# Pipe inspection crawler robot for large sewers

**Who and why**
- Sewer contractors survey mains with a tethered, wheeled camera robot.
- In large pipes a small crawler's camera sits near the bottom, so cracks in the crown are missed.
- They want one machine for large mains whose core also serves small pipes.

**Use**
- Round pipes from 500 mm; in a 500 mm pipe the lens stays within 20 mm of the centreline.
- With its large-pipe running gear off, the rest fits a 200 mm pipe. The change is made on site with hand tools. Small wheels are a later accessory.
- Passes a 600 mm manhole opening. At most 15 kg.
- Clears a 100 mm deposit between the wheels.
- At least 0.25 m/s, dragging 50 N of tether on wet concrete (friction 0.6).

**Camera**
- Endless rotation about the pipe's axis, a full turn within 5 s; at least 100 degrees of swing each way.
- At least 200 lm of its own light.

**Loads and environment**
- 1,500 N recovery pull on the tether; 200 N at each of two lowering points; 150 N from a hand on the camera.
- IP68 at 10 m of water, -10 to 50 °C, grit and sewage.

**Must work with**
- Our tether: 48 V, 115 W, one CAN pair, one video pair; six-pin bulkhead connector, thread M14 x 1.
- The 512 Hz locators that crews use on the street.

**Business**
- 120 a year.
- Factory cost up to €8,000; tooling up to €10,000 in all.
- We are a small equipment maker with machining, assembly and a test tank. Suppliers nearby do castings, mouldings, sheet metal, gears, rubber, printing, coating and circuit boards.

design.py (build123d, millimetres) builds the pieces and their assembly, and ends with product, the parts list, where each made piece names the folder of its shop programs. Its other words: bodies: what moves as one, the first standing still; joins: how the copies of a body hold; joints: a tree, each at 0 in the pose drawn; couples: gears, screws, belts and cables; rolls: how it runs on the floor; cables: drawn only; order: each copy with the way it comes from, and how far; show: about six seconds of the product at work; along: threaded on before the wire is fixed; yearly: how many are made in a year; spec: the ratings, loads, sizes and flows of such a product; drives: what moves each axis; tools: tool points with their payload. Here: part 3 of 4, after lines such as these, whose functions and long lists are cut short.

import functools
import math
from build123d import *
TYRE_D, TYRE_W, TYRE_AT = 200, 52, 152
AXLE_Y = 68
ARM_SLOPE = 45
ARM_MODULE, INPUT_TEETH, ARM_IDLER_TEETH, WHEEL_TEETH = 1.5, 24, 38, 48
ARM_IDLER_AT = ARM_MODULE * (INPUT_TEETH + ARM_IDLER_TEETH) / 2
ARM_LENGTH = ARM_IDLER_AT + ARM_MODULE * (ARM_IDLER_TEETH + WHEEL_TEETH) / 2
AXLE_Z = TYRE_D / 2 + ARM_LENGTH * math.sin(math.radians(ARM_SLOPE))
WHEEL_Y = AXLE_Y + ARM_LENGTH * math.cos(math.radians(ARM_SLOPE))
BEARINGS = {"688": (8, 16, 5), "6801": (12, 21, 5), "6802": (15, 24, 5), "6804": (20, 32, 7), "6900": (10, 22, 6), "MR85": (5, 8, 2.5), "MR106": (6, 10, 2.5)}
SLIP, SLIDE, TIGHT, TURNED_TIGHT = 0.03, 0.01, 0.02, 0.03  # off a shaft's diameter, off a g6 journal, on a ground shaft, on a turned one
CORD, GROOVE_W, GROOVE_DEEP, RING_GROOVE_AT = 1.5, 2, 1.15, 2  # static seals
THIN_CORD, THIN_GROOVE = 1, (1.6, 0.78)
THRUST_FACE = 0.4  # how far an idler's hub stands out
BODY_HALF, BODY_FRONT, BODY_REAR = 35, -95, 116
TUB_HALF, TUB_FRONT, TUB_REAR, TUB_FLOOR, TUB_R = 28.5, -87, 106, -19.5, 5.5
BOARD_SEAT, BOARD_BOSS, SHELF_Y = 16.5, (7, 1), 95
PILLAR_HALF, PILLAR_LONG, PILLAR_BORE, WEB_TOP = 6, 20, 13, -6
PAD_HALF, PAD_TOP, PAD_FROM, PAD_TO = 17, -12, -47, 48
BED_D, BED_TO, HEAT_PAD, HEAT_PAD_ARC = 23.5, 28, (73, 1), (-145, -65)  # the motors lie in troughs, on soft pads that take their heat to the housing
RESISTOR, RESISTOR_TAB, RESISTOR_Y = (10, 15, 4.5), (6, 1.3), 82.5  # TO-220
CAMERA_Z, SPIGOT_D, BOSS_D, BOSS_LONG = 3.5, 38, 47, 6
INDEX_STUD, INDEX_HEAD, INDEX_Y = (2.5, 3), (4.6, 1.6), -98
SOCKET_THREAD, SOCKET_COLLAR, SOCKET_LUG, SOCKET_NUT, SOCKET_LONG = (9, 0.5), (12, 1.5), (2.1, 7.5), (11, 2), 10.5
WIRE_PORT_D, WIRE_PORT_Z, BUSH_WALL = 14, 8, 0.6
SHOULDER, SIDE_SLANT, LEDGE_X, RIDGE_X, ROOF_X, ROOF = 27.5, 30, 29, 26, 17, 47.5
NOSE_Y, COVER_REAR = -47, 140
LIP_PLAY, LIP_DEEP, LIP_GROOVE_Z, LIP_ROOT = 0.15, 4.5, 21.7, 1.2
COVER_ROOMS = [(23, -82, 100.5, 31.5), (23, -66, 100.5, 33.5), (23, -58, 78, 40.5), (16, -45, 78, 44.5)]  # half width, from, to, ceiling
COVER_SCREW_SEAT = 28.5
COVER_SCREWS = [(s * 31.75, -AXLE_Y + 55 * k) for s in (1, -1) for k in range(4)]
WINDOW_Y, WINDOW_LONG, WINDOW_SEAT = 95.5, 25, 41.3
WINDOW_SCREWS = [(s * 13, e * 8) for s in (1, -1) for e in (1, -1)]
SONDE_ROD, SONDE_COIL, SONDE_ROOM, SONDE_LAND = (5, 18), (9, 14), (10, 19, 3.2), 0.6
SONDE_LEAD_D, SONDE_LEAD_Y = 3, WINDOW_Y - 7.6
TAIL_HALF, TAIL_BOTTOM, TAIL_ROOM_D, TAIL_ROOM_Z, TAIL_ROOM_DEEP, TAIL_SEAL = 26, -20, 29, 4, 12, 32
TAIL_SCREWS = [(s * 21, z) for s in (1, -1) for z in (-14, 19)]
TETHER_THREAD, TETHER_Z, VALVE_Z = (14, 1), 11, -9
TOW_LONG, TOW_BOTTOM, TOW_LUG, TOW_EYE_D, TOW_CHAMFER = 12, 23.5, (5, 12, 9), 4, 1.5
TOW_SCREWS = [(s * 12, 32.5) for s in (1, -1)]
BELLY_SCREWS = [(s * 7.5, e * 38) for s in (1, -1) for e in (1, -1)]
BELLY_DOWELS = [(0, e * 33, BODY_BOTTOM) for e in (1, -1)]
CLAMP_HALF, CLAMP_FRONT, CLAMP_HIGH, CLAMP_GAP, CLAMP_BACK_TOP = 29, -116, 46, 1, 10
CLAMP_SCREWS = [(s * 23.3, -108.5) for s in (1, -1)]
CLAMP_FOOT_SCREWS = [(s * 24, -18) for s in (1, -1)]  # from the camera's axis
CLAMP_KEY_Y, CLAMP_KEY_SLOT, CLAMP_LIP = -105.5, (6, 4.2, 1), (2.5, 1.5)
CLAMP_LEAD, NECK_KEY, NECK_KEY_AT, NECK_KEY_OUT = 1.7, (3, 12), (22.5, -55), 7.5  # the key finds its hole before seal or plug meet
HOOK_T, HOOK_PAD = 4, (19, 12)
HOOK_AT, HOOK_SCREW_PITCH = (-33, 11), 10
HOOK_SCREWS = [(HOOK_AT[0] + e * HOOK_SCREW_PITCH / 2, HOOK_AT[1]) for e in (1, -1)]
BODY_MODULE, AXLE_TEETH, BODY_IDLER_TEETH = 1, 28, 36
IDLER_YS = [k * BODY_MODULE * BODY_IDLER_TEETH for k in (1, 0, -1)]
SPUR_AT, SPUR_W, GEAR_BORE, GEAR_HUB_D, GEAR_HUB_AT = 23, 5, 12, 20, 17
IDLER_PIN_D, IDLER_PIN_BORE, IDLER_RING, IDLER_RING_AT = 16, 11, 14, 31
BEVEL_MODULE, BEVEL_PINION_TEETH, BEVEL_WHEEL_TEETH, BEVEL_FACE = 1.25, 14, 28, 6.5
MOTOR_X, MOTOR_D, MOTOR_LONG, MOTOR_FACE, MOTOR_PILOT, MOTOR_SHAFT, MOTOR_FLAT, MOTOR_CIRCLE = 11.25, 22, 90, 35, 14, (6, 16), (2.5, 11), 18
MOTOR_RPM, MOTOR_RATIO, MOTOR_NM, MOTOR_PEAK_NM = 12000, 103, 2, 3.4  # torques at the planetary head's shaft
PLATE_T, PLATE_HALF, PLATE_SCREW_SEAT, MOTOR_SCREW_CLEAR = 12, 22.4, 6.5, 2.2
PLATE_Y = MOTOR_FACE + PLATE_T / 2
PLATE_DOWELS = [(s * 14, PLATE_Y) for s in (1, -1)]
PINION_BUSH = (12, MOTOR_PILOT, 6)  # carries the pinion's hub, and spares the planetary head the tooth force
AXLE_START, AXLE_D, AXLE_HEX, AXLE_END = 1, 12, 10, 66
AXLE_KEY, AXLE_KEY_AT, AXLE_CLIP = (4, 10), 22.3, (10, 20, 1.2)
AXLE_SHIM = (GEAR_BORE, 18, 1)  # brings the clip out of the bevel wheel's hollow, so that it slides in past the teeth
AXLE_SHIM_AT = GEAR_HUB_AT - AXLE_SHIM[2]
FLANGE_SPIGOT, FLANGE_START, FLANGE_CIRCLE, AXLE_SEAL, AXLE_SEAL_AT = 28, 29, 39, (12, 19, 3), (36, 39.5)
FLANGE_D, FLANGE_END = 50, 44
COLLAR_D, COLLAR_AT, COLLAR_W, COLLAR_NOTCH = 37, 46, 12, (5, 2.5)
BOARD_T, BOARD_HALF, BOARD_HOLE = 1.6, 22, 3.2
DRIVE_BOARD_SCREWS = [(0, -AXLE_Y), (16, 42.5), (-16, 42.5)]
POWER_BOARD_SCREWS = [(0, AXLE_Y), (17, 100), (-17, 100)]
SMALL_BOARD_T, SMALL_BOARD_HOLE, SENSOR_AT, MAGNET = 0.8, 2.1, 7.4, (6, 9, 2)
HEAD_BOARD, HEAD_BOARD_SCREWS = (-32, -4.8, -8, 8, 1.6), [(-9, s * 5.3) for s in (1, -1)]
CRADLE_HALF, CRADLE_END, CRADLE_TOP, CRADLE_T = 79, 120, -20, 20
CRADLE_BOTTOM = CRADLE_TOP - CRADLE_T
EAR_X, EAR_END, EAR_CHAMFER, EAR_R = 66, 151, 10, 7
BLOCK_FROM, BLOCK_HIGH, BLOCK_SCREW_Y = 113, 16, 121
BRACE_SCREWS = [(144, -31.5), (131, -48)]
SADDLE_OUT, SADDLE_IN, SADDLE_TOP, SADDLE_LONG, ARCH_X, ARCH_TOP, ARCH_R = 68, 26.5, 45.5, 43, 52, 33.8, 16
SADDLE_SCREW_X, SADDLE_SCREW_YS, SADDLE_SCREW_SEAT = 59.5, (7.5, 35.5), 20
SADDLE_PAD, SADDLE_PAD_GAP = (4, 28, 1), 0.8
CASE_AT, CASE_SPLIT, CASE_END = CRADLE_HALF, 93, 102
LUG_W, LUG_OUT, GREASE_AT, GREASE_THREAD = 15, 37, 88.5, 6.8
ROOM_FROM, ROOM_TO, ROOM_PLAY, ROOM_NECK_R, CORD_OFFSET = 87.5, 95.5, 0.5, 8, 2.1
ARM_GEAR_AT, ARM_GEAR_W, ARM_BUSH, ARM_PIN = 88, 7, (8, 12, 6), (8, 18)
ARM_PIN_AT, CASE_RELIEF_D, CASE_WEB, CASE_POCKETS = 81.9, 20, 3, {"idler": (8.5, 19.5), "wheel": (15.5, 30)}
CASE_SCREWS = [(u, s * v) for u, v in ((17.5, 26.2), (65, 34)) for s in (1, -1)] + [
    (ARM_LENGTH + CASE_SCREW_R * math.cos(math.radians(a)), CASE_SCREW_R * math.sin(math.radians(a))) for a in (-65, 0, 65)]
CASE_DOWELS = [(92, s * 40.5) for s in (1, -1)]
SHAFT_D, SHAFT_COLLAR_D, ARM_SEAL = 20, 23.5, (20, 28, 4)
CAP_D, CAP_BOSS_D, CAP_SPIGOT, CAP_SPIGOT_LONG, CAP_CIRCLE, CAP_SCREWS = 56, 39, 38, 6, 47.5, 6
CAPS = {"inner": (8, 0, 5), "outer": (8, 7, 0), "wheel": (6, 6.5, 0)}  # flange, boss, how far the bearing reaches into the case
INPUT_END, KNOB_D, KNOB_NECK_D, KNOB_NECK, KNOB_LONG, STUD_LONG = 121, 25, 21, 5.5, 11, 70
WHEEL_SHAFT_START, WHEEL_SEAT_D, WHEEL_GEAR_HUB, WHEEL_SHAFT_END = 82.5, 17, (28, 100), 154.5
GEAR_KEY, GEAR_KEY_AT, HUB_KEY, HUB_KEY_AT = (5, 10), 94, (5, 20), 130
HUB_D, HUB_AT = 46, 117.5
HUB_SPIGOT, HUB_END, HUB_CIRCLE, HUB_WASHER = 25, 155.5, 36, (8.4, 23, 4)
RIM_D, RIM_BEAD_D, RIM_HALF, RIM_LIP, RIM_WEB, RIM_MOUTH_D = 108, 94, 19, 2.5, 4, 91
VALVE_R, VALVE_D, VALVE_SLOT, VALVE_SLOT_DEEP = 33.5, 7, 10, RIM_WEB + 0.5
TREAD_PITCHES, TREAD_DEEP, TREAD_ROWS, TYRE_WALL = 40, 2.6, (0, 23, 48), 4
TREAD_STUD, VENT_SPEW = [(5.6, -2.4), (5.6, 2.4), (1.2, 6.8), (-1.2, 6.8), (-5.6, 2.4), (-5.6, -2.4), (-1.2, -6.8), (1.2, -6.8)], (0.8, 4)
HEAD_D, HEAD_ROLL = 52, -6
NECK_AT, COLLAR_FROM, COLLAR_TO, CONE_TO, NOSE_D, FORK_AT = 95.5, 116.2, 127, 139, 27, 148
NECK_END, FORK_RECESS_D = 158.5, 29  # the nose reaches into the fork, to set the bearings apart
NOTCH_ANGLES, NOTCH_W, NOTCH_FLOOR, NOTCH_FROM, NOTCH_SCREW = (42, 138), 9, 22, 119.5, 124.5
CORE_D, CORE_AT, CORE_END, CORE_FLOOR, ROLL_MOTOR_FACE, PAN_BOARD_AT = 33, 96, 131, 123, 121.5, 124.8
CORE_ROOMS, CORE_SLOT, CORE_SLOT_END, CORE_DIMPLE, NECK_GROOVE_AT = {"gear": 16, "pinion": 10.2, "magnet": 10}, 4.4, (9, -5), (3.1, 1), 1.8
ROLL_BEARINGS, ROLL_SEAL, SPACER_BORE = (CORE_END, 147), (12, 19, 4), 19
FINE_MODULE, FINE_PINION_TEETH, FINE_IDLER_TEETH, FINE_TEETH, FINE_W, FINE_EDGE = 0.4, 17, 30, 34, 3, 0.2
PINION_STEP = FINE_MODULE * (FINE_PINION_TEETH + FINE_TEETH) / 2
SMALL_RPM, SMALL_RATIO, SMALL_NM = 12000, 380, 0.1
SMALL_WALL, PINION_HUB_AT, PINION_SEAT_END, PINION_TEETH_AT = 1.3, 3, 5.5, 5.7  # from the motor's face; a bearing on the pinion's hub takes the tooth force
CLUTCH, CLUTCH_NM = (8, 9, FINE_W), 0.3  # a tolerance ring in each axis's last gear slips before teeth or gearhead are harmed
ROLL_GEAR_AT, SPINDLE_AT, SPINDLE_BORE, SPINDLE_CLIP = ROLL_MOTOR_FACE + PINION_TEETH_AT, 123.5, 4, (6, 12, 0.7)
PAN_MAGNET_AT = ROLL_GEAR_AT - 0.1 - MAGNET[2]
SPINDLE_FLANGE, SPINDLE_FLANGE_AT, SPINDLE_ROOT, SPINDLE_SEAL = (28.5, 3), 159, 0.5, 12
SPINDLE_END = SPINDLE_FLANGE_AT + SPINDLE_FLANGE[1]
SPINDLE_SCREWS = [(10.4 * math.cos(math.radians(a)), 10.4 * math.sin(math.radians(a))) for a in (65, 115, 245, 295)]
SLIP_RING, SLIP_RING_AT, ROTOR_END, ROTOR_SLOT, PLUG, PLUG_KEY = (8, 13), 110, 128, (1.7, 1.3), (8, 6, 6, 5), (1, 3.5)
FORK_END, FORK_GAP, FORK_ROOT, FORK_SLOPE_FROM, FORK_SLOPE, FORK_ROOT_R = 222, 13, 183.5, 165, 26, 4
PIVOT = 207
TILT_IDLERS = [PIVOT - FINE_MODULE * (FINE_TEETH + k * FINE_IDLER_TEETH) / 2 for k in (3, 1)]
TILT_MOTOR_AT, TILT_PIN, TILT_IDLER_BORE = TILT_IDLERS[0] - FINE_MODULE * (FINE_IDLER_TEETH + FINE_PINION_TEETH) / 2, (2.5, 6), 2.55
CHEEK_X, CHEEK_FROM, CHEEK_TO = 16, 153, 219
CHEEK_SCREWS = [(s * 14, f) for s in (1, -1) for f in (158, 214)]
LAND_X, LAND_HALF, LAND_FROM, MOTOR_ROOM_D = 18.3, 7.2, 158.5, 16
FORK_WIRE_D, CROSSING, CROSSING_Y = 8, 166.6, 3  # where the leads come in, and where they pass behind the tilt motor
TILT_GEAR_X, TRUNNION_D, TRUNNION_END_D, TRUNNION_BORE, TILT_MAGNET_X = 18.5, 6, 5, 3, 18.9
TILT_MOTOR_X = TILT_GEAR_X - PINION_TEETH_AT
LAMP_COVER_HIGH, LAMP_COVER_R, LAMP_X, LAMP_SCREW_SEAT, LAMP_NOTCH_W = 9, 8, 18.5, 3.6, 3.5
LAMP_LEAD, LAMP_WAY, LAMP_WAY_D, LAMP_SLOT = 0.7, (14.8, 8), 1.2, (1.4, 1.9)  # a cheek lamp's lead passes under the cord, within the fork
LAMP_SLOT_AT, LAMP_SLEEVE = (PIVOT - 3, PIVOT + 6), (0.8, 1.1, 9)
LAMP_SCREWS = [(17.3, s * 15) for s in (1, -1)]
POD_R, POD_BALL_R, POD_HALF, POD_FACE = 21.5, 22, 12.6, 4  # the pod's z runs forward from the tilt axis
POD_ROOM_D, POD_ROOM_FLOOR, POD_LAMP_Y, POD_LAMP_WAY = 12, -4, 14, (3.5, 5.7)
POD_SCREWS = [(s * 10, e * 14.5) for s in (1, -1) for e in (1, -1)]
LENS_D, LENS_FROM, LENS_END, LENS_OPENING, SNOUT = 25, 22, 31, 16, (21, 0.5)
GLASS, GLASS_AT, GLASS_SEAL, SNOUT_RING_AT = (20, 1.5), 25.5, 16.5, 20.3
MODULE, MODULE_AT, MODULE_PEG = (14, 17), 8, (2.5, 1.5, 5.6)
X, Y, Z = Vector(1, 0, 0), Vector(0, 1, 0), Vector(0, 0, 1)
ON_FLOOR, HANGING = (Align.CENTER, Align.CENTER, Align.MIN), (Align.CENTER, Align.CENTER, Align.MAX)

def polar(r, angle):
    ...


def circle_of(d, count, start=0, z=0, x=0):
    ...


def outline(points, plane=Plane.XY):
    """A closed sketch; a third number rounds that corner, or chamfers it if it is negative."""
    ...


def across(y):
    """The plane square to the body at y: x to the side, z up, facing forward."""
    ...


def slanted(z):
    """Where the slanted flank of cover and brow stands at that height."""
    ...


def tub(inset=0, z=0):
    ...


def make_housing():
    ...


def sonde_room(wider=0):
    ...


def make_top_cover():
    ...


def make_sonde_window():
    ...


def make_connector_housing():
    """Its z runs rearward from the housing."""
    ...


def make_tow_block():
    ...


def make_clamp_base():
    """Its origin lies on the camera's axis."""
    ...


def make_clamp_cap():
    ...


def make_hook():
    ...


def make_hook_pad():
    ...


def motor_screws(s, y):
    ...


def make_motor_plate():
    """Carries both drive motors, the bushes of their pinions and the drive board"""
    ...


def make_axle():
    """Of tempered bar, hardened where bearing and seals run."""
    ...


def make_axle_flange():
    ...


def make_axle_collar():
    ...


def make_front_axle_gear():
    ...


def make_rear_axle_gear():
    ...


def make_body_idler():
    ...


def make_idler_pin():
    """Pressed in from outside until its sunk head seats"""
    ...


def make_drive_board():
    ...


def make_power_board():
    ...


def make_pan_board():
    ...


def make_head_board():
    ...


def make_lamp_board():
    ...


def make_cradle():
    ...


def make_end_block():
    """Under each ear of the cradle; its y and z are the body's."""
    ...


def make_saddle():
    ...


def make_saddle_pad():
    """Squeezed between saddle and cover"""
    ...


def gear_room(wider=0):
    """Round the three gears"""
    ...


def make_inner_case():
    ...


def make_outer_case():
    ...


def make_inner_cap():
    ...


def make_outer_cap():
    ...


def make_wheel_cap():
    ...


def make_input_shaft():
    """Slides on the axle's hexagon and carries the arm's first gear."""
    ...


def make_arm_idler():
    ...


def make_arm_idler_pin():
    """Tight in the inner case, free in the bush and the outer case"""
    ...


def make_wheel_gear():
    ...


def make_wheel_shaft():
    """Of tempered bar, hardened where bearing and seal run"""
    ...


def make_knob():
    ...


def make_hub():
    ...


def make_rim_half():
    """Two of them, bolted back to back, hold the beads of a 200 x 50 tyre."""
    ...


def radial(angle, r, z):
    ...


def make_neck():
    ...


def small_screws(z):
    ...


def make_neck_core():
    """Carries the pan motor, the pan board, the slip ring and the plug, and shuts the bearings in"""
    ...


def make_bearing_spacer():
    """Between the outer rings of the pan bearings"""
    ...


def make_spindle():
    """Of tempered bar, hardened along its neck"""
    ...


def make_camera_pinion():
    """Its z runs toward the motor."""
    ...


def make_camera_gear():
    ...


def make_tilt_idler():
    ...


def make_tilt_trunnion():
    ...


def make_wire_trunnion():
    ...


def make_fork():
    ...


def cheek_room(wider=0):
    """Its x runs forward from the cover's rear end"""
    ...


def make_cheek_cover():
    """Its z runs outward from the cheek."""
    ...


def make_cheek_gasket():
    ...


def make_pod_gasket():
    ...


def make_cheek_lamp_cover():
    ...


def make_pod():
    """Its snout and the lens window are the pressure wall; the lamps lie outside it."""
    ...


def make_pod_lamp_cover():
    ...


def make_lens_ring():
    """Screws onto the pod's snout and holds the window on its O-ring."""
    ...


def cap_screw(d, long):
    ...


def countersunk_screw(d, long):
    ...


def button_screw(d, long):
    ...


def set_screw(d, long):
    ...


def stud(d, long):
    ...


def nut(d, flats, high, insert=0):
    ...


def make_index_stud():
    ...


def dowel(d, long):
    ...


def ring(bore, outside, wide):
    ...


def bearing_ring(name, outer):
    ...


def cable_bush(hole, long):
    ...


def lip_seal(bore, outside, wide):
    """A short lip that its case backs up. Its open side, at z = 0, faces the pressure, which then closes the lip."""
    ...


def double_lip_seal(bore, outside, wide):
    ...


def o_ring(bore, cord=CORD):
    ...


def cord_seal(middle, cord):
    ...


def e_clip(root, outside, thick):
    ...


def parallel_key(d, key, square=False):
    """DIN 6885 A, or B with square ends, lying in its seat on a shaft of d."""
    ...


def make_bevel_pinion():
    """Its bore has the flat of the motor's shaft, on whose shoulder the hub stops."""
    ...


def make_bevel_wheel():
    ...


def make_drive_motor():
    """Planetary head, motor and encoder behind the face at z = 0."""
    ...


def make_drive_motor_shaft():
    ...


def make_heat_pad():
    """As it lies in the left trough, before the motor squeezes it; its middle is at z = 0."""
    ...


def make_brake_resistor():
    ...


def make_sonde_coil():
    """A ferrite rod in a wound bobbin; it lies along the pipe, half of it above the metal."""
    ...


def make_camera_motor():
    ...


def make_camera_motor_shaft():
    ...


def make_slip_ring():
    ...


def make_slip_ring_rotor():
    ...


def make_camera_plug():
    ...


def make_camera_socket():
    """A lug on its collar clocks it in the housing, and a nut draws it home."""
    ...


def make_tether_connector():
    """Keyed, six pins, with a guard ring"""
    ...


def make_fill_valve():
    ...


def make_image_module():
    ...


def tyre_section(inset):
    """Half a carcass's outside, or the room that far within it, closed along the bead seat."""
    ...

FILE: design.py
@functools.cache
def make_tyre():
    r = TYRE_W / 2
    centre, step = TYRE_D / 2 - TREAD_DEEP - r, 360 / TREAD_PITCHES
    with BuildPart() as stud_of_tread:
        extrude(outline(TREAD_STUD, Plane.XY.offset(-1.4)), TREAD_DEEP + 1.35, taper=9)
    with BuildPart() as tyre:
        revolve(tyre_section(0), Axis.Z)
        revolve(tyre_section(TYRE_WALL), Axis.Z, mode=Mode.SUBTRACT)
        places = []
        for row, angle in enumerate(TREAD_ROWS):
            for a in {angle, -angle}:
                out, up = polar(1, a)
                on_crown = Plane((centre + r * out, 0, r * up), x_dir=Y, z_dir=(out, 0, up)).location
                places += [Rot(0, 0, step * (k + row % 2 / 2)) * on_crown for k in range(TREAD_PITCHES)]
        with Locations(*places):
            add(stud_of_tread.part)
        with Locations(*places[-2 * TREAD_PITCHES::4]):  # the mould's vents leave whiskers on the shoulders
            Cylinder(VENT_SPEW[0] / 2, TREAD_DEEP + VENT_SPEW[1], align=ON_FLOOR)
    return tyre.part


@functools.cache
def make_inner_tube():
    """Its valve is bent toward -z."""
    with BuildPart() as tube:
        revolve(tyre_section(TYRE_WALL), Axis.Z)
        revolve(offset(tyre_section(TYRE_WALL), -1.2, mode=Mode.PRIVATE), Axis.Z, mode=Mode.SUBTRACT)
        with Locations(Plane((VALVE_R, 0, 0), z_dir=X)):
            Cylinder(VALVE_D / 2, RIM_BEAD_D / 2 + 0.5 - VALVE_R, align=ON_FLOOR)
        with Locations((VALVE_R, 0, VALVE_D / 2 + 0.2)):
            Cylinder(VALVE_D / 2 + 0.2, 14, align=HANGING)
        with Locations((VALVE_R, 0, -8)):
            Cylinder(VALVE_D / 2 + 1, 22, align=HANGING)
    return tube.part


# ================================================================ where things lie
SIDES = {"left": 1, "right": -1}
CORNERS = {f"{side_name} {end}": (s, e) for side_name, s in SIDES.items() for end, e in (("front", -1), ("rear", 1))}
BODY, FLIP = Pos(0, 0, AXLE_Z), Rot(180, 0, 0)
TAIL = BODY * Plane((0, BODY_REAR, 0), x_dir=-X, z_dir=Y).location
TAIL_END = TAIL * Pos(0, 0, COVER_REAR - BODY_REAR)
CLAMP = BODY * Pos(0, 0, CAMERA_Z)
VALVE_POSE = 190


def driven(frame, point, way):
    """The place of a screw that bears at point and goes in along way."""
    return frame * Plane(point, z_dir=-way).location


def side(s, y, out, turn=0, z=0):
    """On the left (1) or right (-1) of the body: z outward, y up."""
    return BODY * Plane((s * out, y, z), x_dir=s * Y, z_dir=s * X).location * Rot(0, 0, turn)


def meshed(phase, teeth, mate, toward):
    """How a gear is turned so that it meshes with one at phase, from which it lies toward that angle."""
    return (toward + 180 + 180 / mate - (phase - toward) * teeth / mate) % (360 / mate)


def train(s):
    """The phases from the rear axle over the idlers to the front axle."""
    teeth, phases = [AXLE_TEETH] + [BODY_IDLER_TEETH] * len(IDLER_YS) + [AXLE_TEETH], [0]
    for a, b in zip(teeth, teeth[1:]):
        phases.append(meshed(phases[-1], a, b, 90 + 90 * s))
    return phases


def axle_phase(s, e):
    return train(s)[0 if e > 0 else -1]


def axle(s, e, out):
    return side(s, e * AXLE_Y, out, axle_phase(s, e))


def arm_angle(s, e):
    return -ARM_SLOPE if s * e > 0 else ARM_SLOPE - 180


def arm(s, e, out, along=0):
    return side(s, e * AXLE_Y, out, arm_angle(s, e)) * Pos(along, 0, 0)


def arm_idler_phase(s, e):
    return meshed(axle_phase(s, e), INPUT_TEETH, ARM_IDLER_TEETH, arm_angle(s, e))


def wheel(s, e, out):
    phase, step = meshed(arm_idler_phase(s, e), ARM_IDLER_TEETH, WHEEL_TEETH, arm_angle(s, e)), 360 / WHEEL_TEETH
    return side(s, e * WHEEL_Y, out, phase + step * (VALVE_POSE // step), TYRE_D / 2 - AXLE_Z)


def cap_place(s, e, kind):
    """Where a cap's flange lies on the case, z away from it."""
    return {"inner": arm(s, e, CASE_AT) * FLIP, "outer": arm(s, e, CASE_END), "wheel": arm(s, e, CASE_END, ARM_LENGTH)}[kind]


def motor(s):
    return BODY * Plane((s * MOTOR_X, MOTOR_FACE, 0), x_dir=s * X, z_dir=Y).location


def pinion(s):
    return BODY * Plane((s * MOTOR_X, AXLE_Y, 0), x_dir=-s * X, z_dir=-Y).location * Rot(0, 0, 180 / BEVEL_PINION_TEETH)


def hook_layer(s, k):
    return BODY * Plane.YZ.offset(s * (BODY_HALF + (k + 0.5) * HOOK_T) - HOOK_T / 2).location * Pos(*HOOK_AT)


def saddle(s):
    return BODY * Pos(0, SADDLE_LONG / 2, 0) * Rot(0, 0, 90 - 90 * s)


def ahead(station):
    """On the camera's axis: z forward, y up."""
    return CLAMP * across(-station).location


def head(station):
    return ahead(station) * Rot(0, 0, HEAD_ROLL)


def cheek(s, station, out, turn=0):
    return head(station) * Plane((s * out, 0, 0), x_dir=Z, z_dir=s * X).location * Rot(0, 0, turn)


POD = head(PIVOT)
ROLL_MOTOR, TILT_MOTOR = ahead(ROLL_MOTOR_FACE) * Pos(0, -PINION_STEP), cheek(1, TILT_MOTOR_AT, TILT_MOTOR_X, 90)
TILT_PHASES = [meshed(0, FINE_TEETH, FINE_IDLER_TEETH, 180)]
TILT_PHASES += [meshed(TILT_PHASES[0], FINE_IDLER_TEETH, FINE_IDLER_TEETH, 180)]
TILT_PHASES += [meshed(TILT_PHASES[1], FINE_IDLER_TEETH, FINE_PINION_TEETH, 180)]
ROLL_SHAFT, TILT_SHAFT = ROLL_MOTOR * Rot(0, 0, meshed(HEAD_ROLL, FINE_TEETH, FINE_PINION_TEETH, -90)), cheek(1, TILT_MOTOR_AT, TILT_MOTOR_X, TILT_PHASES[2])
PAD_Z = ARCH_TOP + 2
BOTH, FOUR = list(SIDES.values()), list(CORNERS.values())

if __name__ == "__main__":
    arm_bush, axle_clip, axle_shim, magnet, rim_nut = ring(*ARM_BUSH), e_clip(*AXLE_CLIP), ring(*AXLE_SHIM), ring(*MAGNET), nut(4, 7, 3.2, 1.8)
    axle_seal, arm_seal, board_screw, knob_stud, hub_washer = lip_seal(*AXLE_SEAL), lip_seal(*ARM_SEAL), button_screw(3, 6), stud(5, STUD_LONG), ring(*HUB_WASHER)
    axle_key, gear_key, hub_key = parallel_key(GEAR_BORE, AXLE_KEY, square=True), parallel_key(WHEEL_SEAT_D + TIGHT, GEAR_KEY), parallel_key(WHEEL_SEAT_D, HUB_KEY)
    case_cord, cheek_cord = cord_seal(gear_room(CORD_OFFSET), CORD), cord_seal(cheek_room(0.9 + THIN_GROOVE[0] / 2), THIN_CORD)
    pinion_bush, lamp_sleeve, clutch = ring(*PINION_BUSH), ring(*LAMP_SLEEVE), ring(CLUTCH[0] - TIGHT, CLUTCH[1] + TIGHT, CLUTCH[2])
    all_caps = [(cap_place(s, e, kind), *CAPS[kind]) for s, e in FOUR for kind in CAPS]
    assembly = Compound(children=[
        BODY * make_housing(),  # Housing-1
        CLAMP * Pos(0, INDEX_Y, (BOSS_D - SLIP) / 2) * make_index_stud(),  # Index stud-1
        BODY * make_top_cover(),  # Top cover-1
        BODY * Pos(0, 0, LIP_GROOVE_Z + GROOVE_W / 2) * cord_seal(tub(LIP_ROOT / 2), CORD),  # Cover cord-1
        *[driven(BODY, (x, y, COVER_SCREW_SEAT), -Z) * cap_screw(3, 10) for x, y in COVER_SCREWS],  # Cover screw
        BODY * Pos(0, WINDOW_Y, WINDOW_SEAT) * make_sonde_window(),  # Sonde window-1
        BODY * Pos(0, WINDOW_Y, WINDOW_SEAT - THIN_GROOVE[1] / 2) * cord_seal(sonde_room(SONDE_LAND + THIN_GROOVE[0] / 2), THIN_CORD),  # Window cord-1
        BODY * Pos(0, WINDOW_Y, WINDOW_SEAT) * Rot(90, 0, 0) * make_sonde_coil(),  # Sonde coil-1
        BODY * Pos(0, SONDE_LEAD_Y, COVER_ROOMS[1][3]) * cable_bush(SONDE_LEAD_D, 3.2),  # Sonde bush-1
        *[driven(BODY, (x, WINDOW_Y + y, ROOF), -Z) * countersunk_screw(3, 10) for x, y in WINDOW_SCREWS],  # Window screw

        TAIL * Pos(0, WIRE_PORT_Z) * FLIP * cable_bush(WIRE_PORT_D, BODY_REAR - TUB_REAR),  # Port bush-1
        TAIL * make_connector_housing(),  # Connector housing-1
        TAIL * Pos(0, TAIL_ROOM_Z, GROOVE_DEEP / 2) * o_ring(TAIL_SEAL),  # Tail O-ring-1
        *[driven(TAIL_END, (x, y, -5.5), -Z) * cap_screw(4, 25) for x, y in TAIL_SCREWS],  # Tail screw
        TAIL_END * Pos(0, TETHER_Z) * make_tether_connector(),  # Tether connector-1
        TAIL_END * Pos(0, VALVE_Z) * make_fill_valve(),  # Fill valve-1
        TAIL_END * make_tow_block(),  # Tow block-1
        *[driven(TAIL_END, (x, y, TOW_LONG - 4.5), -Z) * cap_screw(4, 16) for x, y in TOW_SCREWS],  # Tow screw
        ahead(-BODY_FRONT) * make_camera_socket(),  # Camera socket-1
        ahead(-TUB_FRONT) * FLIP * nut(SOCKET_THREAD[0], *SOCKET_NUT),  # Socket nut-1
        CLAMP * make_clamp_base(),  # Clamp base-1
        CLAMP * make_clamp_cap(),  # Clamp cap-1
        *[driven(CLAMP, (x, CLAMP_FRONT + 5.4, z), Y) * cap_screw(4, 20) for x, z in CLAMP_FOOT_SCREWS],  # Clamp foot screw
        *[driven(CLAMP, (x, y, CLAMP_HIGH / 2 - 6), -Z) * cap_screw(5, 25) for x, y in CLAMP_SCREWS],  # Clamp screw
        CLAMP * Pos(0, CLAMP_KEY_Y, CLAMP_HIGH / 2) * set_screw(4, 5),  # Clamp key screw-1
        *[hook_layer(s, 1) * make_hook() for s in BOTH],  # Hook
        *[hook_layer(s, k) * make_hook_pad() for s in BOTH for k in (0, 2)],  # Hook pad
        *[side(s, y, BODY_HALF + 3 * HOOK_T, z=z) * cap_screw(3, 16) for s in BOTH for y, z in HOOK_SCREWS],  # Hook screw
        BODY * Pos(0, 0, BOARD_SEAT) * make_drive_board(),  # Drive board-1
        BODY * Pos(0, 0, BOARD_SEAT) * make_power_board(),  # Power board-1
        *[BODY * Pos(x, y, BOARD_SEAT + BOARD_T) * board_screw for x, y in DRIVE_BOARD_SCREWS + POWER_BOARD_SCREWS],  # Board screw
        BODY * Pos(0, RESISTOR_Y, WEB_TOP) * make_brake_resistor(),  # Brake resistor-1
        BODY * Pos(0, RESISTOR_Y, WEB_TOP + RESISTOR_TAB[1]) * board_screw,  # Resistor screw-1
        BODY * Pos(0, PLATE_Y, 0) * make_motor_plate(),  # Motor plate-1
        *[BODY * Pos(x, y, PAD_TOP - 4.7) * dowel(3, 8) for x, y in PLATE_DOWELS],  # Plate dowel
        BODY * Pos(0, PLATE_Y, PLATE_SCREW_SEAT) * cap_screw(5, 25),  # Plate screw-1
        *[motor(s) * make_drive_motor() for s in BOTH],  # Drive motor
        *[BODY * Plane((s * MOTOR_X, (PAD_FROM + BED_TO) / 2, 0), x_dir=s * X, z_dir=-s * Y).location * make_heat_pad() for s in BOTH],  # Heat pad
        *[pinion(s) * Plane((0, 0, AXLE_Y - MOTOR_FACE), x_dir=Y, z_dir=-Z).location * make_drive_motor_shaft() for s in BOTH],  # Drive motor shaft
        *[driven(BODY, p, -Y) * cap_screw(2, 16) for s in BOTH for p in motor_screws(s, MOTOR_FACE + PLATE_T)],  # Motor screw
        *[pinion(s) * make_bevel_pinion() for s in BOTH],  # Bevel pinion
        *[motor(s) * Pos(0, 0, PLATE_T - PINION_BUSH[2]) * pinion_bush for s in BOTH],  # Pinion bush
        *[axle(s, 1, MOTOR_X) * make_bevel_wheel() for s in BOTH],  # Bevel wheel
        *[axle(s, 1, SPUR_AT) * make_rear_axle_gear() for s in BOTH],  # Rear axle gear
        *[axle(s, -1, GEAR_HUB_AT) * make_front_axle_gear() for s in BOTH],  # Front axle gear
        *[side(s, y, SPUR_AT, phase) * make_body_idler() for s in BOTH for y, phase in zip(IDLER_YS, train(s)[1:])],  # Body idler
        *[side(s, y, SPUR_AT) * bearing_ring("6802", False) for s in BOTH for y in IDLER_YS],  # Idler bearing inner
        *[side(s, y, SPUR_AT) * bearing_ring("6802", True) for s in BOTH for y in IDLER_YS],  # Idler bearing outer
        *[side(s, y, SPUR_AT) * make_idler_pin() for s in BOTH for y in IDLER_YS],  # Idler pin
        *[side(s, y, IDLER_RING_AT) * o_ring(IDLER_RING, THIN_CORD) for s in BOTH for y in IDLER_YS],  # Idler O-ring
        *[axle(s, e, AXLE_START) * make_axle() for s, e in FOUR],  # Axle
        *[axle(s, e, AXLE_KEY_AT) * axle_key for s, e in FOUR],  # Axle key
        *[axle(s, e, AXLE_SHIM_AT) * axle_shim for s, e in FOUR],  # Axle shim
        *[side(s, e * AXLE_Y, AXLE_SHIM_AT - AXLE_CLIP[2] - 0.08, -90) * axle_clip for s, e in FOUR],  # Axle clip
        *[axle(s, e, AXLE_START) * bearing_ring("688", False) for s, e in FOUR],  # Pillar bearing inner
        *[axle(s, e, AXLE_START) * bearing_ring("688", True) for s, e in FOUR],  # Pillar bearing outer
        *[axle(s, e, BODY_HALF - BEARINGS["6801"][2]) * bearing_ring("6801", False) for s, e in FOUR],  # Flange bearing inner
        *[axle(s, e, BODY_HALF - BEARINGS["6801"][2]) * bearing_ring("6801", True) for s, e in FOUR],  # Flange bearing outer
        *[place * axle_seal for s, e in FOUR for place in (axle(s, e, AXLE_SEAL_AT[0]), axle(s, e, AXLE_SEAL_AT[1] + AXLE_SEAL[2]) * FLIP)],  # Axle seal
        *[side(s, e * AXLE_Y, FLANGE_START) * make_axle_flange() for s, e in FOUR],  # Axle flange
        *[axle(s, e, FLANGE_START + RING_GROOVE_AT + GROOVE_W / 2) * o_ring(FLANGE_SPIGOT - 2.5) for s, e in FOUR],  # Flange O-ring
        *[side(s, e * AXLE_Y, FLANGE_END - 3) * Pos(p) * cap_screw(3, 10) for s, e in FOUR for p in circle_of(FLANGE_CIRCLE, 4, 45)],  # Flange screw
        *[axle(s, e, COLLAR_AT) * Rot(0, 0, 90 + 90 * s) * make_axle_collar() for s, e in FOUR],  # Axle collar
        BODY * make_cradle(),  # Cradle-1
        *[BODY * Pos(x, y, z - 6) * dowel(4, 10) for x, y, z in BELLY_DOWELS],  # Belly dowel
        *[driven(BODY, (x, y, CRADLE_BOTTOM + 7.5), Z) * cap_screw(5, 16) for x, y in BELLY_SCREWS],  # Belly screw
        *[BODY * Pos(s * (EAR_X + CRADLE_HALF) / 2, 0, 0) * Rot(0, 0, 90 - 90 * e) * make_end_block() for s, e in FOUR],  # End block
        *[BODY * Pos(s * (EAR_X + CRADLE_HALF) / 2, e * BLOCK_SCREW_Y, CRADLE_TOP) * cap_screw(5, 30) for s, e in FOUR],  # Block screw
        *[driven(BODY, (s * EAR_X, e * y, z), s * X) * cap_screw(4, 18) for s, e in FOUR for y, z in BRACE_SCREWS],  # Brace screw
        *[saddle(s) * make_saddle() for s in BOTH],  # Saddle
        *[saddle(s) * Pos(slanted(PAD_Z), 0, PAD_Z) * Rot(0, 90 - SIDE_SLANT, 0) * Pos(0, 0, SADDLE_PAD_GAP - SADDLE_PAD[2]) * make_saddle_pad() for s in BOTH],  # Saddle pad
        *[BODY * Pos(s * SADDLE_SCREW_X, y, SADDLE_SCREW_SEAT) * cap_screw(5, 50) for s in BOTH for y in SADDLE_SCREW_YS],  # Saddle screw
        *[arm(s, e, CASE_AT) * make_inner_case() for s, e in FOUR],  # Inner case
        *[arm(s, e, CASE_SPLIT) * make_outer_case() for s, e in FOUR],  # Outer case
        *[arm(s, e, CASE_SPLIT - GROOVE_DEEP / 2) * case_cord for s, e in FOUR],  # Case cord
        *[arm(s, e, CASE_SPLIT - 6) * Pos(p) * dowel(4, 10) for s, e in FOUR for p in CASE_DOWELS],  # Case dowel
        *[arm(s, e, CASE_END - 3.5) * Pos(p) * cap_screw(3, 12) for s, e in FOUR for p in CASE_SCREWS],  # Case screw
        *[driven(arm(s, e, GREASE_AT), (0, k * LUG_OUT, 0), -k * Y) * set_screw(3, 5) for s, e in FOUR for k in (1, -1)],  # Grease plug
        *[cap_place(s, e, "inner") * Pos(0, 0, -CAP_SPIGOT_LONG) * make_inner_cap() for s, e in FOUR],  # Inner cap
        *[cap_place(s, e, "outer") * Pos(0, 0, -CAP_SPIGOT_LONG) * make_outer_cap() for s, e in FOUR],  # Outer cap
        *[cap_place(s, e, "wheel") * Pos(0, 0, -CAP_SPIGOT_LONG) * make_wheel_cap() for s, e in FOUR],  # Wheel cap
        *[place * Pos(0, 0, -reach) * bearing_ring("6804", False) for place, _, _, reach in all_caps],  # Cap bearing inner
        *[place * Pos(0, 0, -reach) * bearing_ring("6804", True) for place, _, _, reach in all_caps],  # Cap bearing outer
        *[place * Pos(0, 0, flange + boss - 1) * FLIP * arm_seal for place, flange, boss, _ in all_caps],  # Cap seal
        *[place * Pos(0, 0, RING_GROOVE_AT + GROOVE_W / 2 - CAP_SPIGOT_LONG) * o_ring(CAP_SPIGOT - 2.5) for place, *_ in all_caps],  # Cap O-ring
        *[cap_place(s, e, kind) * Pos(p) * cap_screw(3, 12) for s, e in FOUR for kind in ("inner", "outer") for p in circle_of(CAP_CIRCLE, CAP_SCREWS, z=CAPS[kind][0])],  # Top cap screw
        *[cap_place(s, e, "wheel") * Pos(p) * cap_screw(3, 10) for s, e in FOUR for p in circle_of(CAP_CIRCLE, CAP_SCREWS, z=CAPS["wheel"][0])],  # Wheel cap screw
        *[axle(s, e, COLLAR_AT + COLLAR_W) * make_input_shaft() for s, e in FOUR],  # Input shaft
        *[axle(s, e, INPUT_END) * make_knob() for s, e in FOUR],  # Knob
        *[axle(s, e, AXLE_END - 9 + STUD_LONG) * knob_stud for s, e in FOUR],  # Knob stud
        *[arm(s, e, ARM_GEAR_AT - THRUST_FACE, ARM_IDLER_AT) * Rot(0, 0, arm_idler_phase(s, e) - arm_angle(s, e)) * make_arm_idler() for s, e in FOUR],  # Arm idler
        *[arm(s, e, ARM_GEAR_AT + 0.5, ARM_IDLER_AT) * arm_bush for s, e in FOUR],  # Arm idler bush
        *[arm(s, e, ARM_PIN_AT, ARM_IDLER_AT) * make_arm_idler_pin() for s, e in FOUR],  # Arm idler pin
        *[wheel(s, e, WHEEL_SHAFT_START) * make_wheel_shaft() for s, e in FOUR],  # Wheel shaft
        *[wheel(s, e, ARM_GEAR_AT) * make_wheel_gear() for s, e in FOUR],  # Wheel gear
        *[wheel(s, e, GEAR_KEY_AT) * gear_key for s, e in FOUR],  # Gear key
        *[wheel(s, e, WHEEL_SHAFT_START) * bearing_ring("6802", False) for s, e in FOUR],  # Case bearing inner
        *[wheel(s, e, WHEEL_SHAFT_START) * bearing_ring("6802", True) for s, e in FOUR],  # Case bearing outer
        *[wheel(s, e, HUB_KEY_AT) * hub_key for s, e in FOUR],  # Hub key
        *[wheel(s, e, HUB_AT) * make_hub() for s, e in FOUR],  # Hub
        *[wheel(s, e, HUB_END) * hub_washer for s, e in FOUR],  # Hub washer
        *[wheel(s, e, HUB_END + HUB_WASHER[2]) * cap_screw(8, 16) for s, e in FOUR],  # Hub screw
        *[wheel(s, e, TYRE_AT) * turn * make_rim_half() for s, e in FOUR for turn in (FLIP, Pos())],  # Rim half
        *[wheel(s, e, TYRE_AT + RIM_WEB) * Pos(p) * cap_screw(5, 16) for s, e in FOUR for p in circle_of(HUB_CIRCLE, 4, 45)],  # Rim screw
        *[wheel(s, e, TYRE_AT - RIM_WEB) * Pos(p) * FLIP * cap_screw(4, 16) for s, e in FOUR for p in circle_of(HUB_CIRCLE, 4)],  # Rim bolt
        *[wheel(s, e, TYRE_AT + RIM_WEB) * Pos(p) * rim_nut for s, e in FOUR for p in circle_of(HUB_CIRCLE, 4)],  # Rim nut
        *[side(s, e * WHEEL_Y, TYRE_AT, z=TYRE_D / 2 - AXLE_Z) * make_tyre() for s, e in FOUR],  # Tyre
        *[wheel(s, e, TYRE_AT) * make_inner_tube() for s, e in FOUR],  # Inner tube
        ahead(NECK_AT) * make_neck(),  # Neck-1
        ahead(NECK_AT + NECK_GROOVE_AT + GROOVE_W / 2) * o_ring(SPIGOT_D - 2.5),  # Neck O-ring-1
        ahead(COLLAR_FROM - NECK_KEY_OUT) * Pos(*polar(*NECK_KEY_AT)) * dowel(*NECK_KEY),  # Neck key-1
        ahead(CORE_AT) * make_neck_core(),  # Neck core-1
        *[ahead(NOTCH_SCREW) * radial(a, CORE_D / 2 - CORE_DIMPLE[1] + 6, 0).location * set_screw(3, 6) for a in NOTCH_ANGLES],  # Core set screw
        ahead(CORE_AT) * make_camera_plug(),  # Camera plug-1
        ahead(SLIP_RING_AT) * make_slip_ring(),  # Slip ring-1
        head(SLIP_RING_AT) * make_slip_ring_rotor(),  # Slip ring rotor-1
        *[place * make_camera_motor() for place in (ROLL_MOTOR, TILT_MOTOR)],  # Camera motor
        *[place * make_camera_motor_shaft() for place in (ROLL_SHAFT, TILT_SHAFT)],  # Camera motor shaft
        *[place * Pos(p) * cap_screw(1.6, 3) for place in (ROLL_MOTOR, TILT_MOTOR) for p in small_screws(SMALL_WALL)],  # Camera motor screw
        *[place * Pos(0, 0, PINION_TEETH_AT + FINE_W) * FLIP * make_camera_pinion() for place in (ROLL_SHAFT, TILT_SHAFT)],  # Camera pinion
        *[place * Pos(0, 0, PINION_HUB_AT) * bearing_ring("MR85", False) for place in (ROLL_MOTOR, TILT_MOTOR)],  # Pinion bearing inner
        *[place * Pos(0, 0, PINION_HUB_AT) * bearing_ring("MR85", True) for place in (ROLL_MOTOR, TILT_MOTOR)],  # Pinion bearing outer
        *[ahead(z) * bearing_ring("6900", False) for z in ROLL_BEARINGS],  # Roll bearing inner
        *[ahead(z) * bearing_ring("6900", True) for z in ROLL_BEARINGS],  # Roll bearing outer
        ahead(ROLL_BEARINGS[0] + BEARINGS["6900"][2]) * make_bearing_spacer(),  # Bearing spacer-1
        ahead(NECK_END - 1) * FLIP * double_lip_seal(*ROLL_SEAL),  # Roll seal-1
        head(SPINDLE_AT) * make_spindle(),  # Spindle-1
        head(SPINDLE_END + GROOVE_DEEP / 2) * o_ring(SPINDLE_SEAL),  # Spindle O-ring-1
        *[driven(head(SPINDLE_FLANGE_AT), (x, y, 0), Z) * countersunk_screw(3, 8) for x, y in SPINDLE_SCREWS],  # Spindle screw
        *[place * make_camera_gear() for place in (head(ROLL_GEAR_AT), cheek(1, PIVOT, TILT_GEAR_X + FINE_W) * FLIP)],  # Camera gear
        *[place * clutch for place in (head(ROLL_GEAR_AT), cheek(1, PIVOT, TILT_GEAR_X))],  # Clutch ring
        head(ROLL_BEARINGS[0] - SPINDLE_CLIP[2] - 0.02) * e_clip(*SPINDLE_CLIP),  # Spindle clip-1
        *[place * magnet for place in (head(PAN_MAGNET_AT), cheek(-1, PIVOT, TILT_MAGNET_X))],  # Angle magnet
        ahead(PAN_BOARD_AT) * make_pan_board(),  # Pan board-1
        cheek(-1, PIVOT, LAND_X) * make_head_board(),  # Head board-1
        *[cheek(-1, PIVOT, LAND_X + SMALL_BOARD_T) * Pos(p) * cap_screw(1.6, 3) for p in HEAD_BOARD_SCREWS],  # Head board screw
        head(FORK_AT) * make_fork(),  # Fork-1
        head(SPINDLE_END + 0.3) * cable_bush(FORK_WIRE_D, 2.5),  # Fork bush-1
        *[head(FORK_END - LAMP_SLEEVE[2]) * Pos(s * Vector(LAMP_WAY)) * lamp_sleeve for s in BOTH],  # Lamp lead sleeve
        *[cheek(s, CHEEK_FROM, CHEEK_X) * make_cheek_cover() for s in BOTH],  # Cheek cover
        *[cheek(s, CHEEK_FROM, CHEEK_X + THIN_GROOVE[1] / 2) * cheek_cord for s in BOTH],  # Cheek cord
        *[cheek(s, z, CHEEK_X + 2) * Pos(0, y) * cap_screw(2, 5) for s in BOTH for y, z in CHEEK_SCREWS],  # Cheek screw
        *[cheek(1, z, TILT_GEAR_X, phase) * make_tilt_idler() for z, phase in zip(TILT_IDLERS, TILT_PHASES[1::-1])],  # Tilt idler
        *[cheek(1, z, LAND_X - 3) * dowel(*TILT_PIN) for z in TILT_IDLERS],  # Tilt idler pin
        *[cheek(s, PIVOT, LAND_X - BEARINGS["MR106"][2]) * bearing_ring("MR106", False) for s in BOTH],  # Tilt bearing inner
        *[cheek(s, PIVOT, LAND_X - BEARINGS["MR106"][2]) * bearing_ring("MR106", True) for s in BOTH],  # Tilt bearing outer
        *[cheek(s, PIVOT, LAND_X - BEARINGS["MR106"][2] - 0.7) * o_ring(TRUNNION_D - 0.2, THIN_CORD) for s in BOTH],  # Trunnion O-ring
        cheek(1, PIVOT, POD_ROOM_D / 2) * make_tilt_trunnion(),  # Tilt trunnion-1
        cheek(-1, PIVOT, POD_ROOM_D / 2) * make_wire_trunnion(),  # Wire trunnion-1
        *[head(FORK_END) * Rot(0, 0, turn) * make_cheek_lamp_cover() for turn in (0, 180)],  # Cheek lamp cover
        *[head(FORK_END) * Rot(0, 0, turn) * make_cheek_gasket() for turn in (0, 180)],  # Cheek gasket
        *[head(FORK_END) * Pos(s * LAMP_X, 0) * Rot(0, 0, 90 * s) * make_lamp_board() for s in BOTH],  # Lamp board
        *[POD * Pos(0, s * POD_LAMP_Y, POD_FACE) * Rot(0, 0, 90 - 90 * s) * make_lamp_board() for s in BOTH],  # Lamp board
        *[head(FORK_END + LAMP_SCREW_SEAT) * Pos(s * x, y) * cap_screw(1.6, 6) for s in BOTH for x, y in LAMP_SCREWS],  # Lamp screw
        *[POD * Pos(x, y, POD_FACE + LAMP_SCREW_SEAT) * cap_screw(1.6, 6) for x, y in POD_SCREWS],  # Lamp screw
        POD * make_pod(),  # Pod-1
        POD * Pos(0, 0, POD_FACE) * make_pod_lamp_cover(),  # Pod lamp cover-1
        POD * Pos(0, 0, POD_FACE) * make_pod_gasket(),  # Pod gasket-1
        POD * Pos(0, 0, SNOUT_RING_AT + THIN_CORD / 2) * o_ring(SNOUT[0], THIN_CORD),  # Snout O-ring-1
        POD * Pos(0, 0, GLASS_AT - THIN_GROOVE[1] / 2) * o_ring(GLASS_SEAL, THIN_CORD),  # Lens O-ring-1
        POD * Pos(0, 0, LENS_FROM) * make_lens_ring(),  # Lens ring-1
        POD * Pos(0, 0, GLASS_AT) * extrude(Circle(GLASS[0] / 2), GLASS[1]),  # Lens window-1
        POD * Pos(0, 0, MODULE_AT) * make_image_module(),  # Image module-1
    ])


# ================================================================ the product
def made(material, finish, *names):
    return {name: {"folder": name.lower().replace(" ", "_"), "material": material, "finish": finish} for name in names}


def screws(standard, lock="", **sizes):
    return {name.replace("_", " "): {"bought": f"{standard} {size} {lock}".strip(), "material": "stainless steel 316", "finish": "stainless steel"} for name, size in sizes.items()}


def rings(**sizes):
    return {f"{name.replace('_', ' ')} {part}": {"bought": f"BEARING {size}"} for name, size in sizes.items() for part in ("inner", "outer")}


def rubber(what):
    return {"bought": what, "material": "rubber NBR", "finish": "black rubber"}


def unit(what, grams, material, finish, **more):
    return {"bought": what, "grams": grams, "material": material, "finish": finish, **more}


def thread(size, start, end, male=True):
    return {"male": male, "d": size[0], "pitch": size[1], "from": list(start), "to": list(end)}


def of(name, k=0, each=1, only=None):
    """The copies of a piece that belong to the k-th side, corner or cap."""
    return [f"{name}-{k * each + n + 1}" for n in (range(each) if only is None else [only])]


def one(name, k=0):
    return f"{name}-{k + 1}"


def pair(name, k=0):
    return [one(f"{name} inner", k), one(f"{name} outer", k)]


def spot(frame, *point):
    return [round(v, 3) for v in (frame * Pos(*point)).position]


def aim(frame, way):
    return [round(v, 5) for v in (frame * Pos(way)).position - frame.position]


def put(copies, way, travel, **more):
    return {"put": [copies] if isinstance(copies, str) else copies, "from": list(way), "travel": travel, **more}


def moved_in(copies, *moves):
    return {"put": [copies] if isinstance(copies, str) else copies, "path": [list(move) for move in moves]}


def stretched(copy):
    return {"put": [copy], "in_place": "opened"}


def group(name, first, *steps):
    return {"group": name, "steps": [{"put": [first]}, *steps]}


def hinge(name, frame, on="frame", axis=X, **more):
    return {"name": name, "type": "hinge", "on": on, "moves": name, "at": spot(frame, 0, 0, 0), "axis": list(axis), **more}


def geared(follows, drive, ratio, follower, driver):
    return {"follows": follows, "drive": drive, "ratio": ratio, "between": [follower, driver]}


DRIVE_MOTOR = f"geared brushless servo motor {MOTOR_D} mm, 48 V 50 W, {MOTOR_RATIO}:1, {MOTOR_NM} N m, with Hall encoder and thermistor"
CAMERA_MOTOR = f"geared DC motor, size N20, 12 V 1 W, {SMALL_RATIO}:1, {SMALL_NM} N m, with suppression capacitor"
TYRE = "pneumatic tyre 200 x 50 with inner tube and bent valve, 2.5 bar at most"
SLIP_RING_NAME = "capsule slip ring 8 mm, 12 ways, 1 A"
pieces = {
    **made("aluminium 6061-T6", "aluminium", "Housing", "Top cover", "Connector housing", "Clamp base", "Clamp cap", "Motor plate", "Cradle", "End block", "Saddle", "Inner case", "Outer case",
           "Inner cap", "Outer cap", "Wheel cap", "Hub", "Rim half", "Neck", "Neck core", "Bearing spacer", "Fork", "Cheek cover", "Pod"),
    **made("aluminium 6061-T6", "#1c1c1e paint", "Axle flange", "Lens ring"),
    **made("stainless steel 316", "stainless steel", "Tow block", "Idler pin", "Axle collar", "Knob", "Tilt trunnion", "Wire trunnion"),
    **made("stainless steel 303", "stainless steel", "Camera pinion"),
    **made("stainless steel 304", "stainless steel", "Hook", "Hook pad"),
    **made("stainless steel 420", "stainless steel", "Axle", "Input shaft", "Wheel shaft", "Arm idler pin", "Spindle"),
    **made("case-hardening steel 16MnCr5", "steel", "Front axle gear", "Rear axle gear", "Body idler", "Arm idler", "Wheel gear"),
    **made("brass C360", "brass", "Camera gear", "Tilt idler"),
    **made("acetal (POM)", "black plastic", "Sonde window"),
    **made("PC", "clear", "Cheek lamp cover", "Pod lamp cover"),
    **made("silicone", "black rubber", "Cheek gasket", "Pod gasket"),
    **made("rubber EPDM", "black rubber", "Saddle pad"),
    **made("FR4", "green plastic", "Drive board", "Power board", "Pan board", "Head board"),
    **made("FR4", "white plastic", "Lamp board"),
    **screws("ISO4762", "thread lock", Cover_screw="M3x10", Tail_screw="M4x25", Tow_screw="M4x16", Clamp_foot_screw="M4x20 A4-80", Hook_screw="M3x16", Motor_screw="M2x16", Flange_screw="M3x10",
             Belly_screw="M5x16", Block_screw="M5x30", Brace_screw="M4x18", Saddle_screw="M5x50", Case_screw="M3x12", Top_cap_screw="M3x12", Wheel_cap_screw="M3x10", Hub_screw="M8x16",
             Rim_screw="M5x16", Cheek_screw="M2x5", Camera_motor_screw="M1.6x3", Head_board_screw="M1.6x3"),
    **screws("ISO4762", Clamp_screw="M5x25", Lamp_screw="M1.6x6", Rim_bolt="M4x16"),
    **screws("ISO10511", Rim_nut="M4"),
    "Plate screw": {"bought": "ISO4762 M5x25 thread lock"},  # class 12.9
    **screws("ISO10642", "thread lock", Window_screw="M3x10", Spindle_screw="M3x8"),
    **screws("ISO7380", "thread lock", Board_screw="M3x6", Resistor_screw="M3x6"),
    **screws("ISO4026", "thread lock", Clamp_key_screw="M4x5"),
    **screws("ISO4026", "thread sealant", Grease_plug="M3x5", Core_set_screw="M3x6"),
    **screws("ISO2338", Plate_dowel="3x8", Case_dowel="4x10", Belly_dowel="4x10", Neck_key="{}x{}".format(*NECK_KEY)),
    "Tilt idler pin": {"bought": "hardened dowel pin ISO 8734 {} x {}".format(*TILT_PIN), "material": "bearing steel 100Cr6", "finish": "steel"},
    "Index stud": {"bought": "grooved pin with round head ISO 8746 {} x {}".format(*INDEX_STUD), "material": "stainless steel 303", "finish": "stainless steel"},
    **screws("ROD", "locking patch", Knob_stud=f"M5x{STUD_LONG}"),
    **rings(Pillar_bearing="688", Flange_bearing="6801", Idler_bearing="6802", Cap_bearing="6804", Case_bearing="6802", Roll_bearing="6900"),
    **{f"{name} bearing {part}": {"bought": "ball bearing {}, {} x {} x {}".format(size, *BEARINGS[size]), "material": "bearing steel 100Cr6", "finish": "steel"}
       for name, size in (("Tilt", "MR106"), ("Pinion", "MR85")) for part in ("inner", "outer")},
    "Axle clip": {"bought": "DIN6799 10"}, "Spindle clip": {"bought": "DIN6799 6"},
    "Axle shim": {"bought": "shim washer DIN 988 {} x {} x {}".format(*AXLE_SHIM), "material": "steel C45", "finish": "steel"},
    **{name: {"bought": f"parallel key DIN 6885 {form} {w}x{w}x{long}", "material": material, "finish": "steel"}
       for name, form, (w, long), material in (("Axle key", "B", AXLE_KEY, "steel C45"), ("Gear key", "A", GEAR_KEY, "steel C45"), ("Hub key", "A", HUB_KEY, "stainless steel 316"))},
    "Pinion bush": {"bought": "wrapped bronze bush ISO 3547 {} x {} x {}, PTFE lined".format(*PINION_BUSH), "material": "phosphor bronze", "finish": "bronze"},
    "Clutch ring": {"bought": "tolerance ring {} x {} x {}, slips at {} N m".format(*CLUTCH, CLUTCH_NM), "material": "stainless spring steel 301", "finish": "stainless steel"},
    "Hub washer": {"bought": "heavy washer DIN 6340 M8", "material": "stainless steel 316", "finish": "stainless steel"},  # its screw is tightened to 8 N m, which the hub bears on the shaft's shoulder
    "Arm idler bush": {"bought": "sintered bronze bush {} x {} x {}".format(*ARM_BUSH), "material": "sintered bronze", "finish": "bronze"},
    **{f"{name} O-ring": rubber(f"ORING {bore}x{CORD}") for name, bore in (("Tail", TAIL_SEAL), ("Flange", FLANGE_SPIGOT - 2.5), ("Cap", CAP_SPIGOT - 2.5), ("Neck", SPIGOT_D - 2.5), ("Spindle", SPINDLE_SEAL))},
    **{f"{name} O-ring": rubber(f"ORING {bore}x{THIN_CORD}") for name, bore in (("Idler", IDLER_RING), ("Trunnion", TRUNNION_D - 0.2), ("Snout", SNOUT[0]), ("Lens", GLASS_SEAL))},
    **{name: rubber(f"endless sealing cord {cord} mm, NBR") for name, cord in (("Cover cord", CORD), ("Case cord", CORD), ("Cheek cord", THIN_CORD), ("Window cord", THIN_CORD))},

    **{name: rubber("rotary lip seal {} x {} x {}, pressure type for 3 bar, NBR".format(*size)) for name, size in (("Axle seal", AXLE_SEAL), ("Cap seal", ARM_SEAL))},
    "Roll seal": rubber("rotary lip seal {} x {} x {}, two lips back to back, pressure type for 3 bar, NBR".format(*ROLL_SEAL)),
    "Heat pad": {"bought": f"self-adhesive thermal gap pad {HEAT_PAD[1]} mm, 5 W/m K", "material": "silicone", "finish": "grey plastic"},
    "Angle magnet": unit("ring magnet NdFeB N48H {1} x {0} x {2}, magnetised across".format(*MAGNET), 0.5, "sintered steel", "nickel"),
    **{name: {"bought": f"cable bush {d} mm", "material": "PA6", "finish": "black plastic"} for name, d in (("Port bush", WIRE_PORT_D), ("Sonde bush", SONDE_LEAD_D), ("Fork bush", FORK_WIRE_D))},
    "Lamp lead sleeve": {"bought": "nylon sleeving {} x {}, {} long, as a cable bush".format(*LAMP_SLEEVE), "material": "PA12", "finish": "white plastic"},
    "Drive motor": unit(DRIVE_MOTOR, 185, "stainless steel 304", "stainless steel", threads=[thread((2, 0.4), p, (*p[:2], -4.5), False) for p in circle_of(MOTOR_CIRCLE, 3)]),
    "Drive motor shaft": unit(DRIVE_MOTOR, 5.5, "stainless steel 420", "steel"),
    "Bevel pinion": unit(f"bevel gear, module {BEVEL_MODULE}, {BEVEL_PINION_TEETH} teeth, case-hardened, D-bore, ground hub", 12, "case-hardening steel 16MnCr5", "blackened steel"),
    "Bevel wheel": unit(f"bevel gear, module {BEVEL_MODULE}, {BEVEL_WHEEL_TEETH} teeth, case-hardened, keyed", 26, "case-hardening steel 16MnCr5", "blackened steel"),
    "Camera motor": unit(CAMERA_MOTOR, 9.5, "stainless steel 304", "stainless steel", threads=[thread((1.6, 0.35), p, (*p[:2], -2.3), False) for p in small_screws(0)]),
    "Camera motor shaft": unit(CAMERA_MOTOR, 0.8, "stainless steel 420", "steel"),
    "Slip ring": unit(SLIP_RING_NAME, 3, "PBT-GF30", "black plastic"), "Slip ring rotor": unit(SLIP_RING_NAME, 1, "PBT-GF30", "black plastic"),
    "Camera plug": unit("keyed circular plug, 14 pins, 1 A", 2, "brass C360", "nickel"),
    "Camera socket": unit("keyed circular socket, 14 pins, 1 A, sealed, M9 x 0.5", 3, "brass C360", "nickel", threads=[thread(SOCKET_THREAD, (0, 0, -SOCKET_COLLAR[1]), (0, 0, -SOCKET_LONG))]),
    "Socket nut": unit("panel nut M9 x 0.5, thread lock", 0.7, "brass C360", "nickel", threads=[thread(SOCKET_THREAD, (0, 0, 0), (0, 0, SOCKET_NUT[1]), False)]),
    "Brake resistor": unit("power resistor 68 ohm 50 W, TO-220 with insulated tab", 2, "PPS-GF40", "black plastic"),
    "Tether connector": unit("keyed bulkhead connector, 6 pins, 60 V 5 A, IP68, M14 x 1, with face seal", 28, "stainless steel 316", "stainless steel", threads=[thread(TETHER_THREAD, (0, 0, 0), (0, 0, -TAIL_ROOM_DEEP))]),
    "Fill valve": unit("gas fill valve M5 with face seal and sealing cap", 4, "stainless steel 316", "stainless steel", threads=[thread((5, 0.8), (0, 0, 0), (0, 0, -8))]),
    "Sonde coil": unit("locating coil on a ferrite rod {} x {}, 512 Hz, 12 V 0.5 W".format(*SONDE_ROD), 5, "copper", "copper"),
    "Image module": unit("round camera module 14 mm with lens and socket, 1080p, 12 V 1 W", 6, "PC", "black plastic"),
    "Lens window": unit("sapphire glass window {} x {}".format(*GLASS), 1.9, "glass", "clear"),
    "Tyre": unit(TYRE, 340, "rubber NR", "black rubber"), "Inner tube": unit(TYRE, 90, "rubber NR", "black rubber"),
}

bodies, joints, couples, joins, drives = {"frame": ["Housing-1"]}, [], [], [], []
inside, cradled, kit = [{"put": ["Housing-1"]}], [], []
BODY_RATIO, BEVEL_RATIO, ARM_RATIO = AXLE_TEETH / BODY_IDLER_TEETH, BEVEL_WHEEL_TEETH / BEVEL_PINION_TEETH, WHEEL_TEETH / INPUT_TEETH
TRAIN_GAIN = BEVEL_RATIO * ARM_RATIO * 0.76  # after the losses of the meshes, bushes and seals
motor_steps, rear_gear_steps, axle_steps = [], [], []
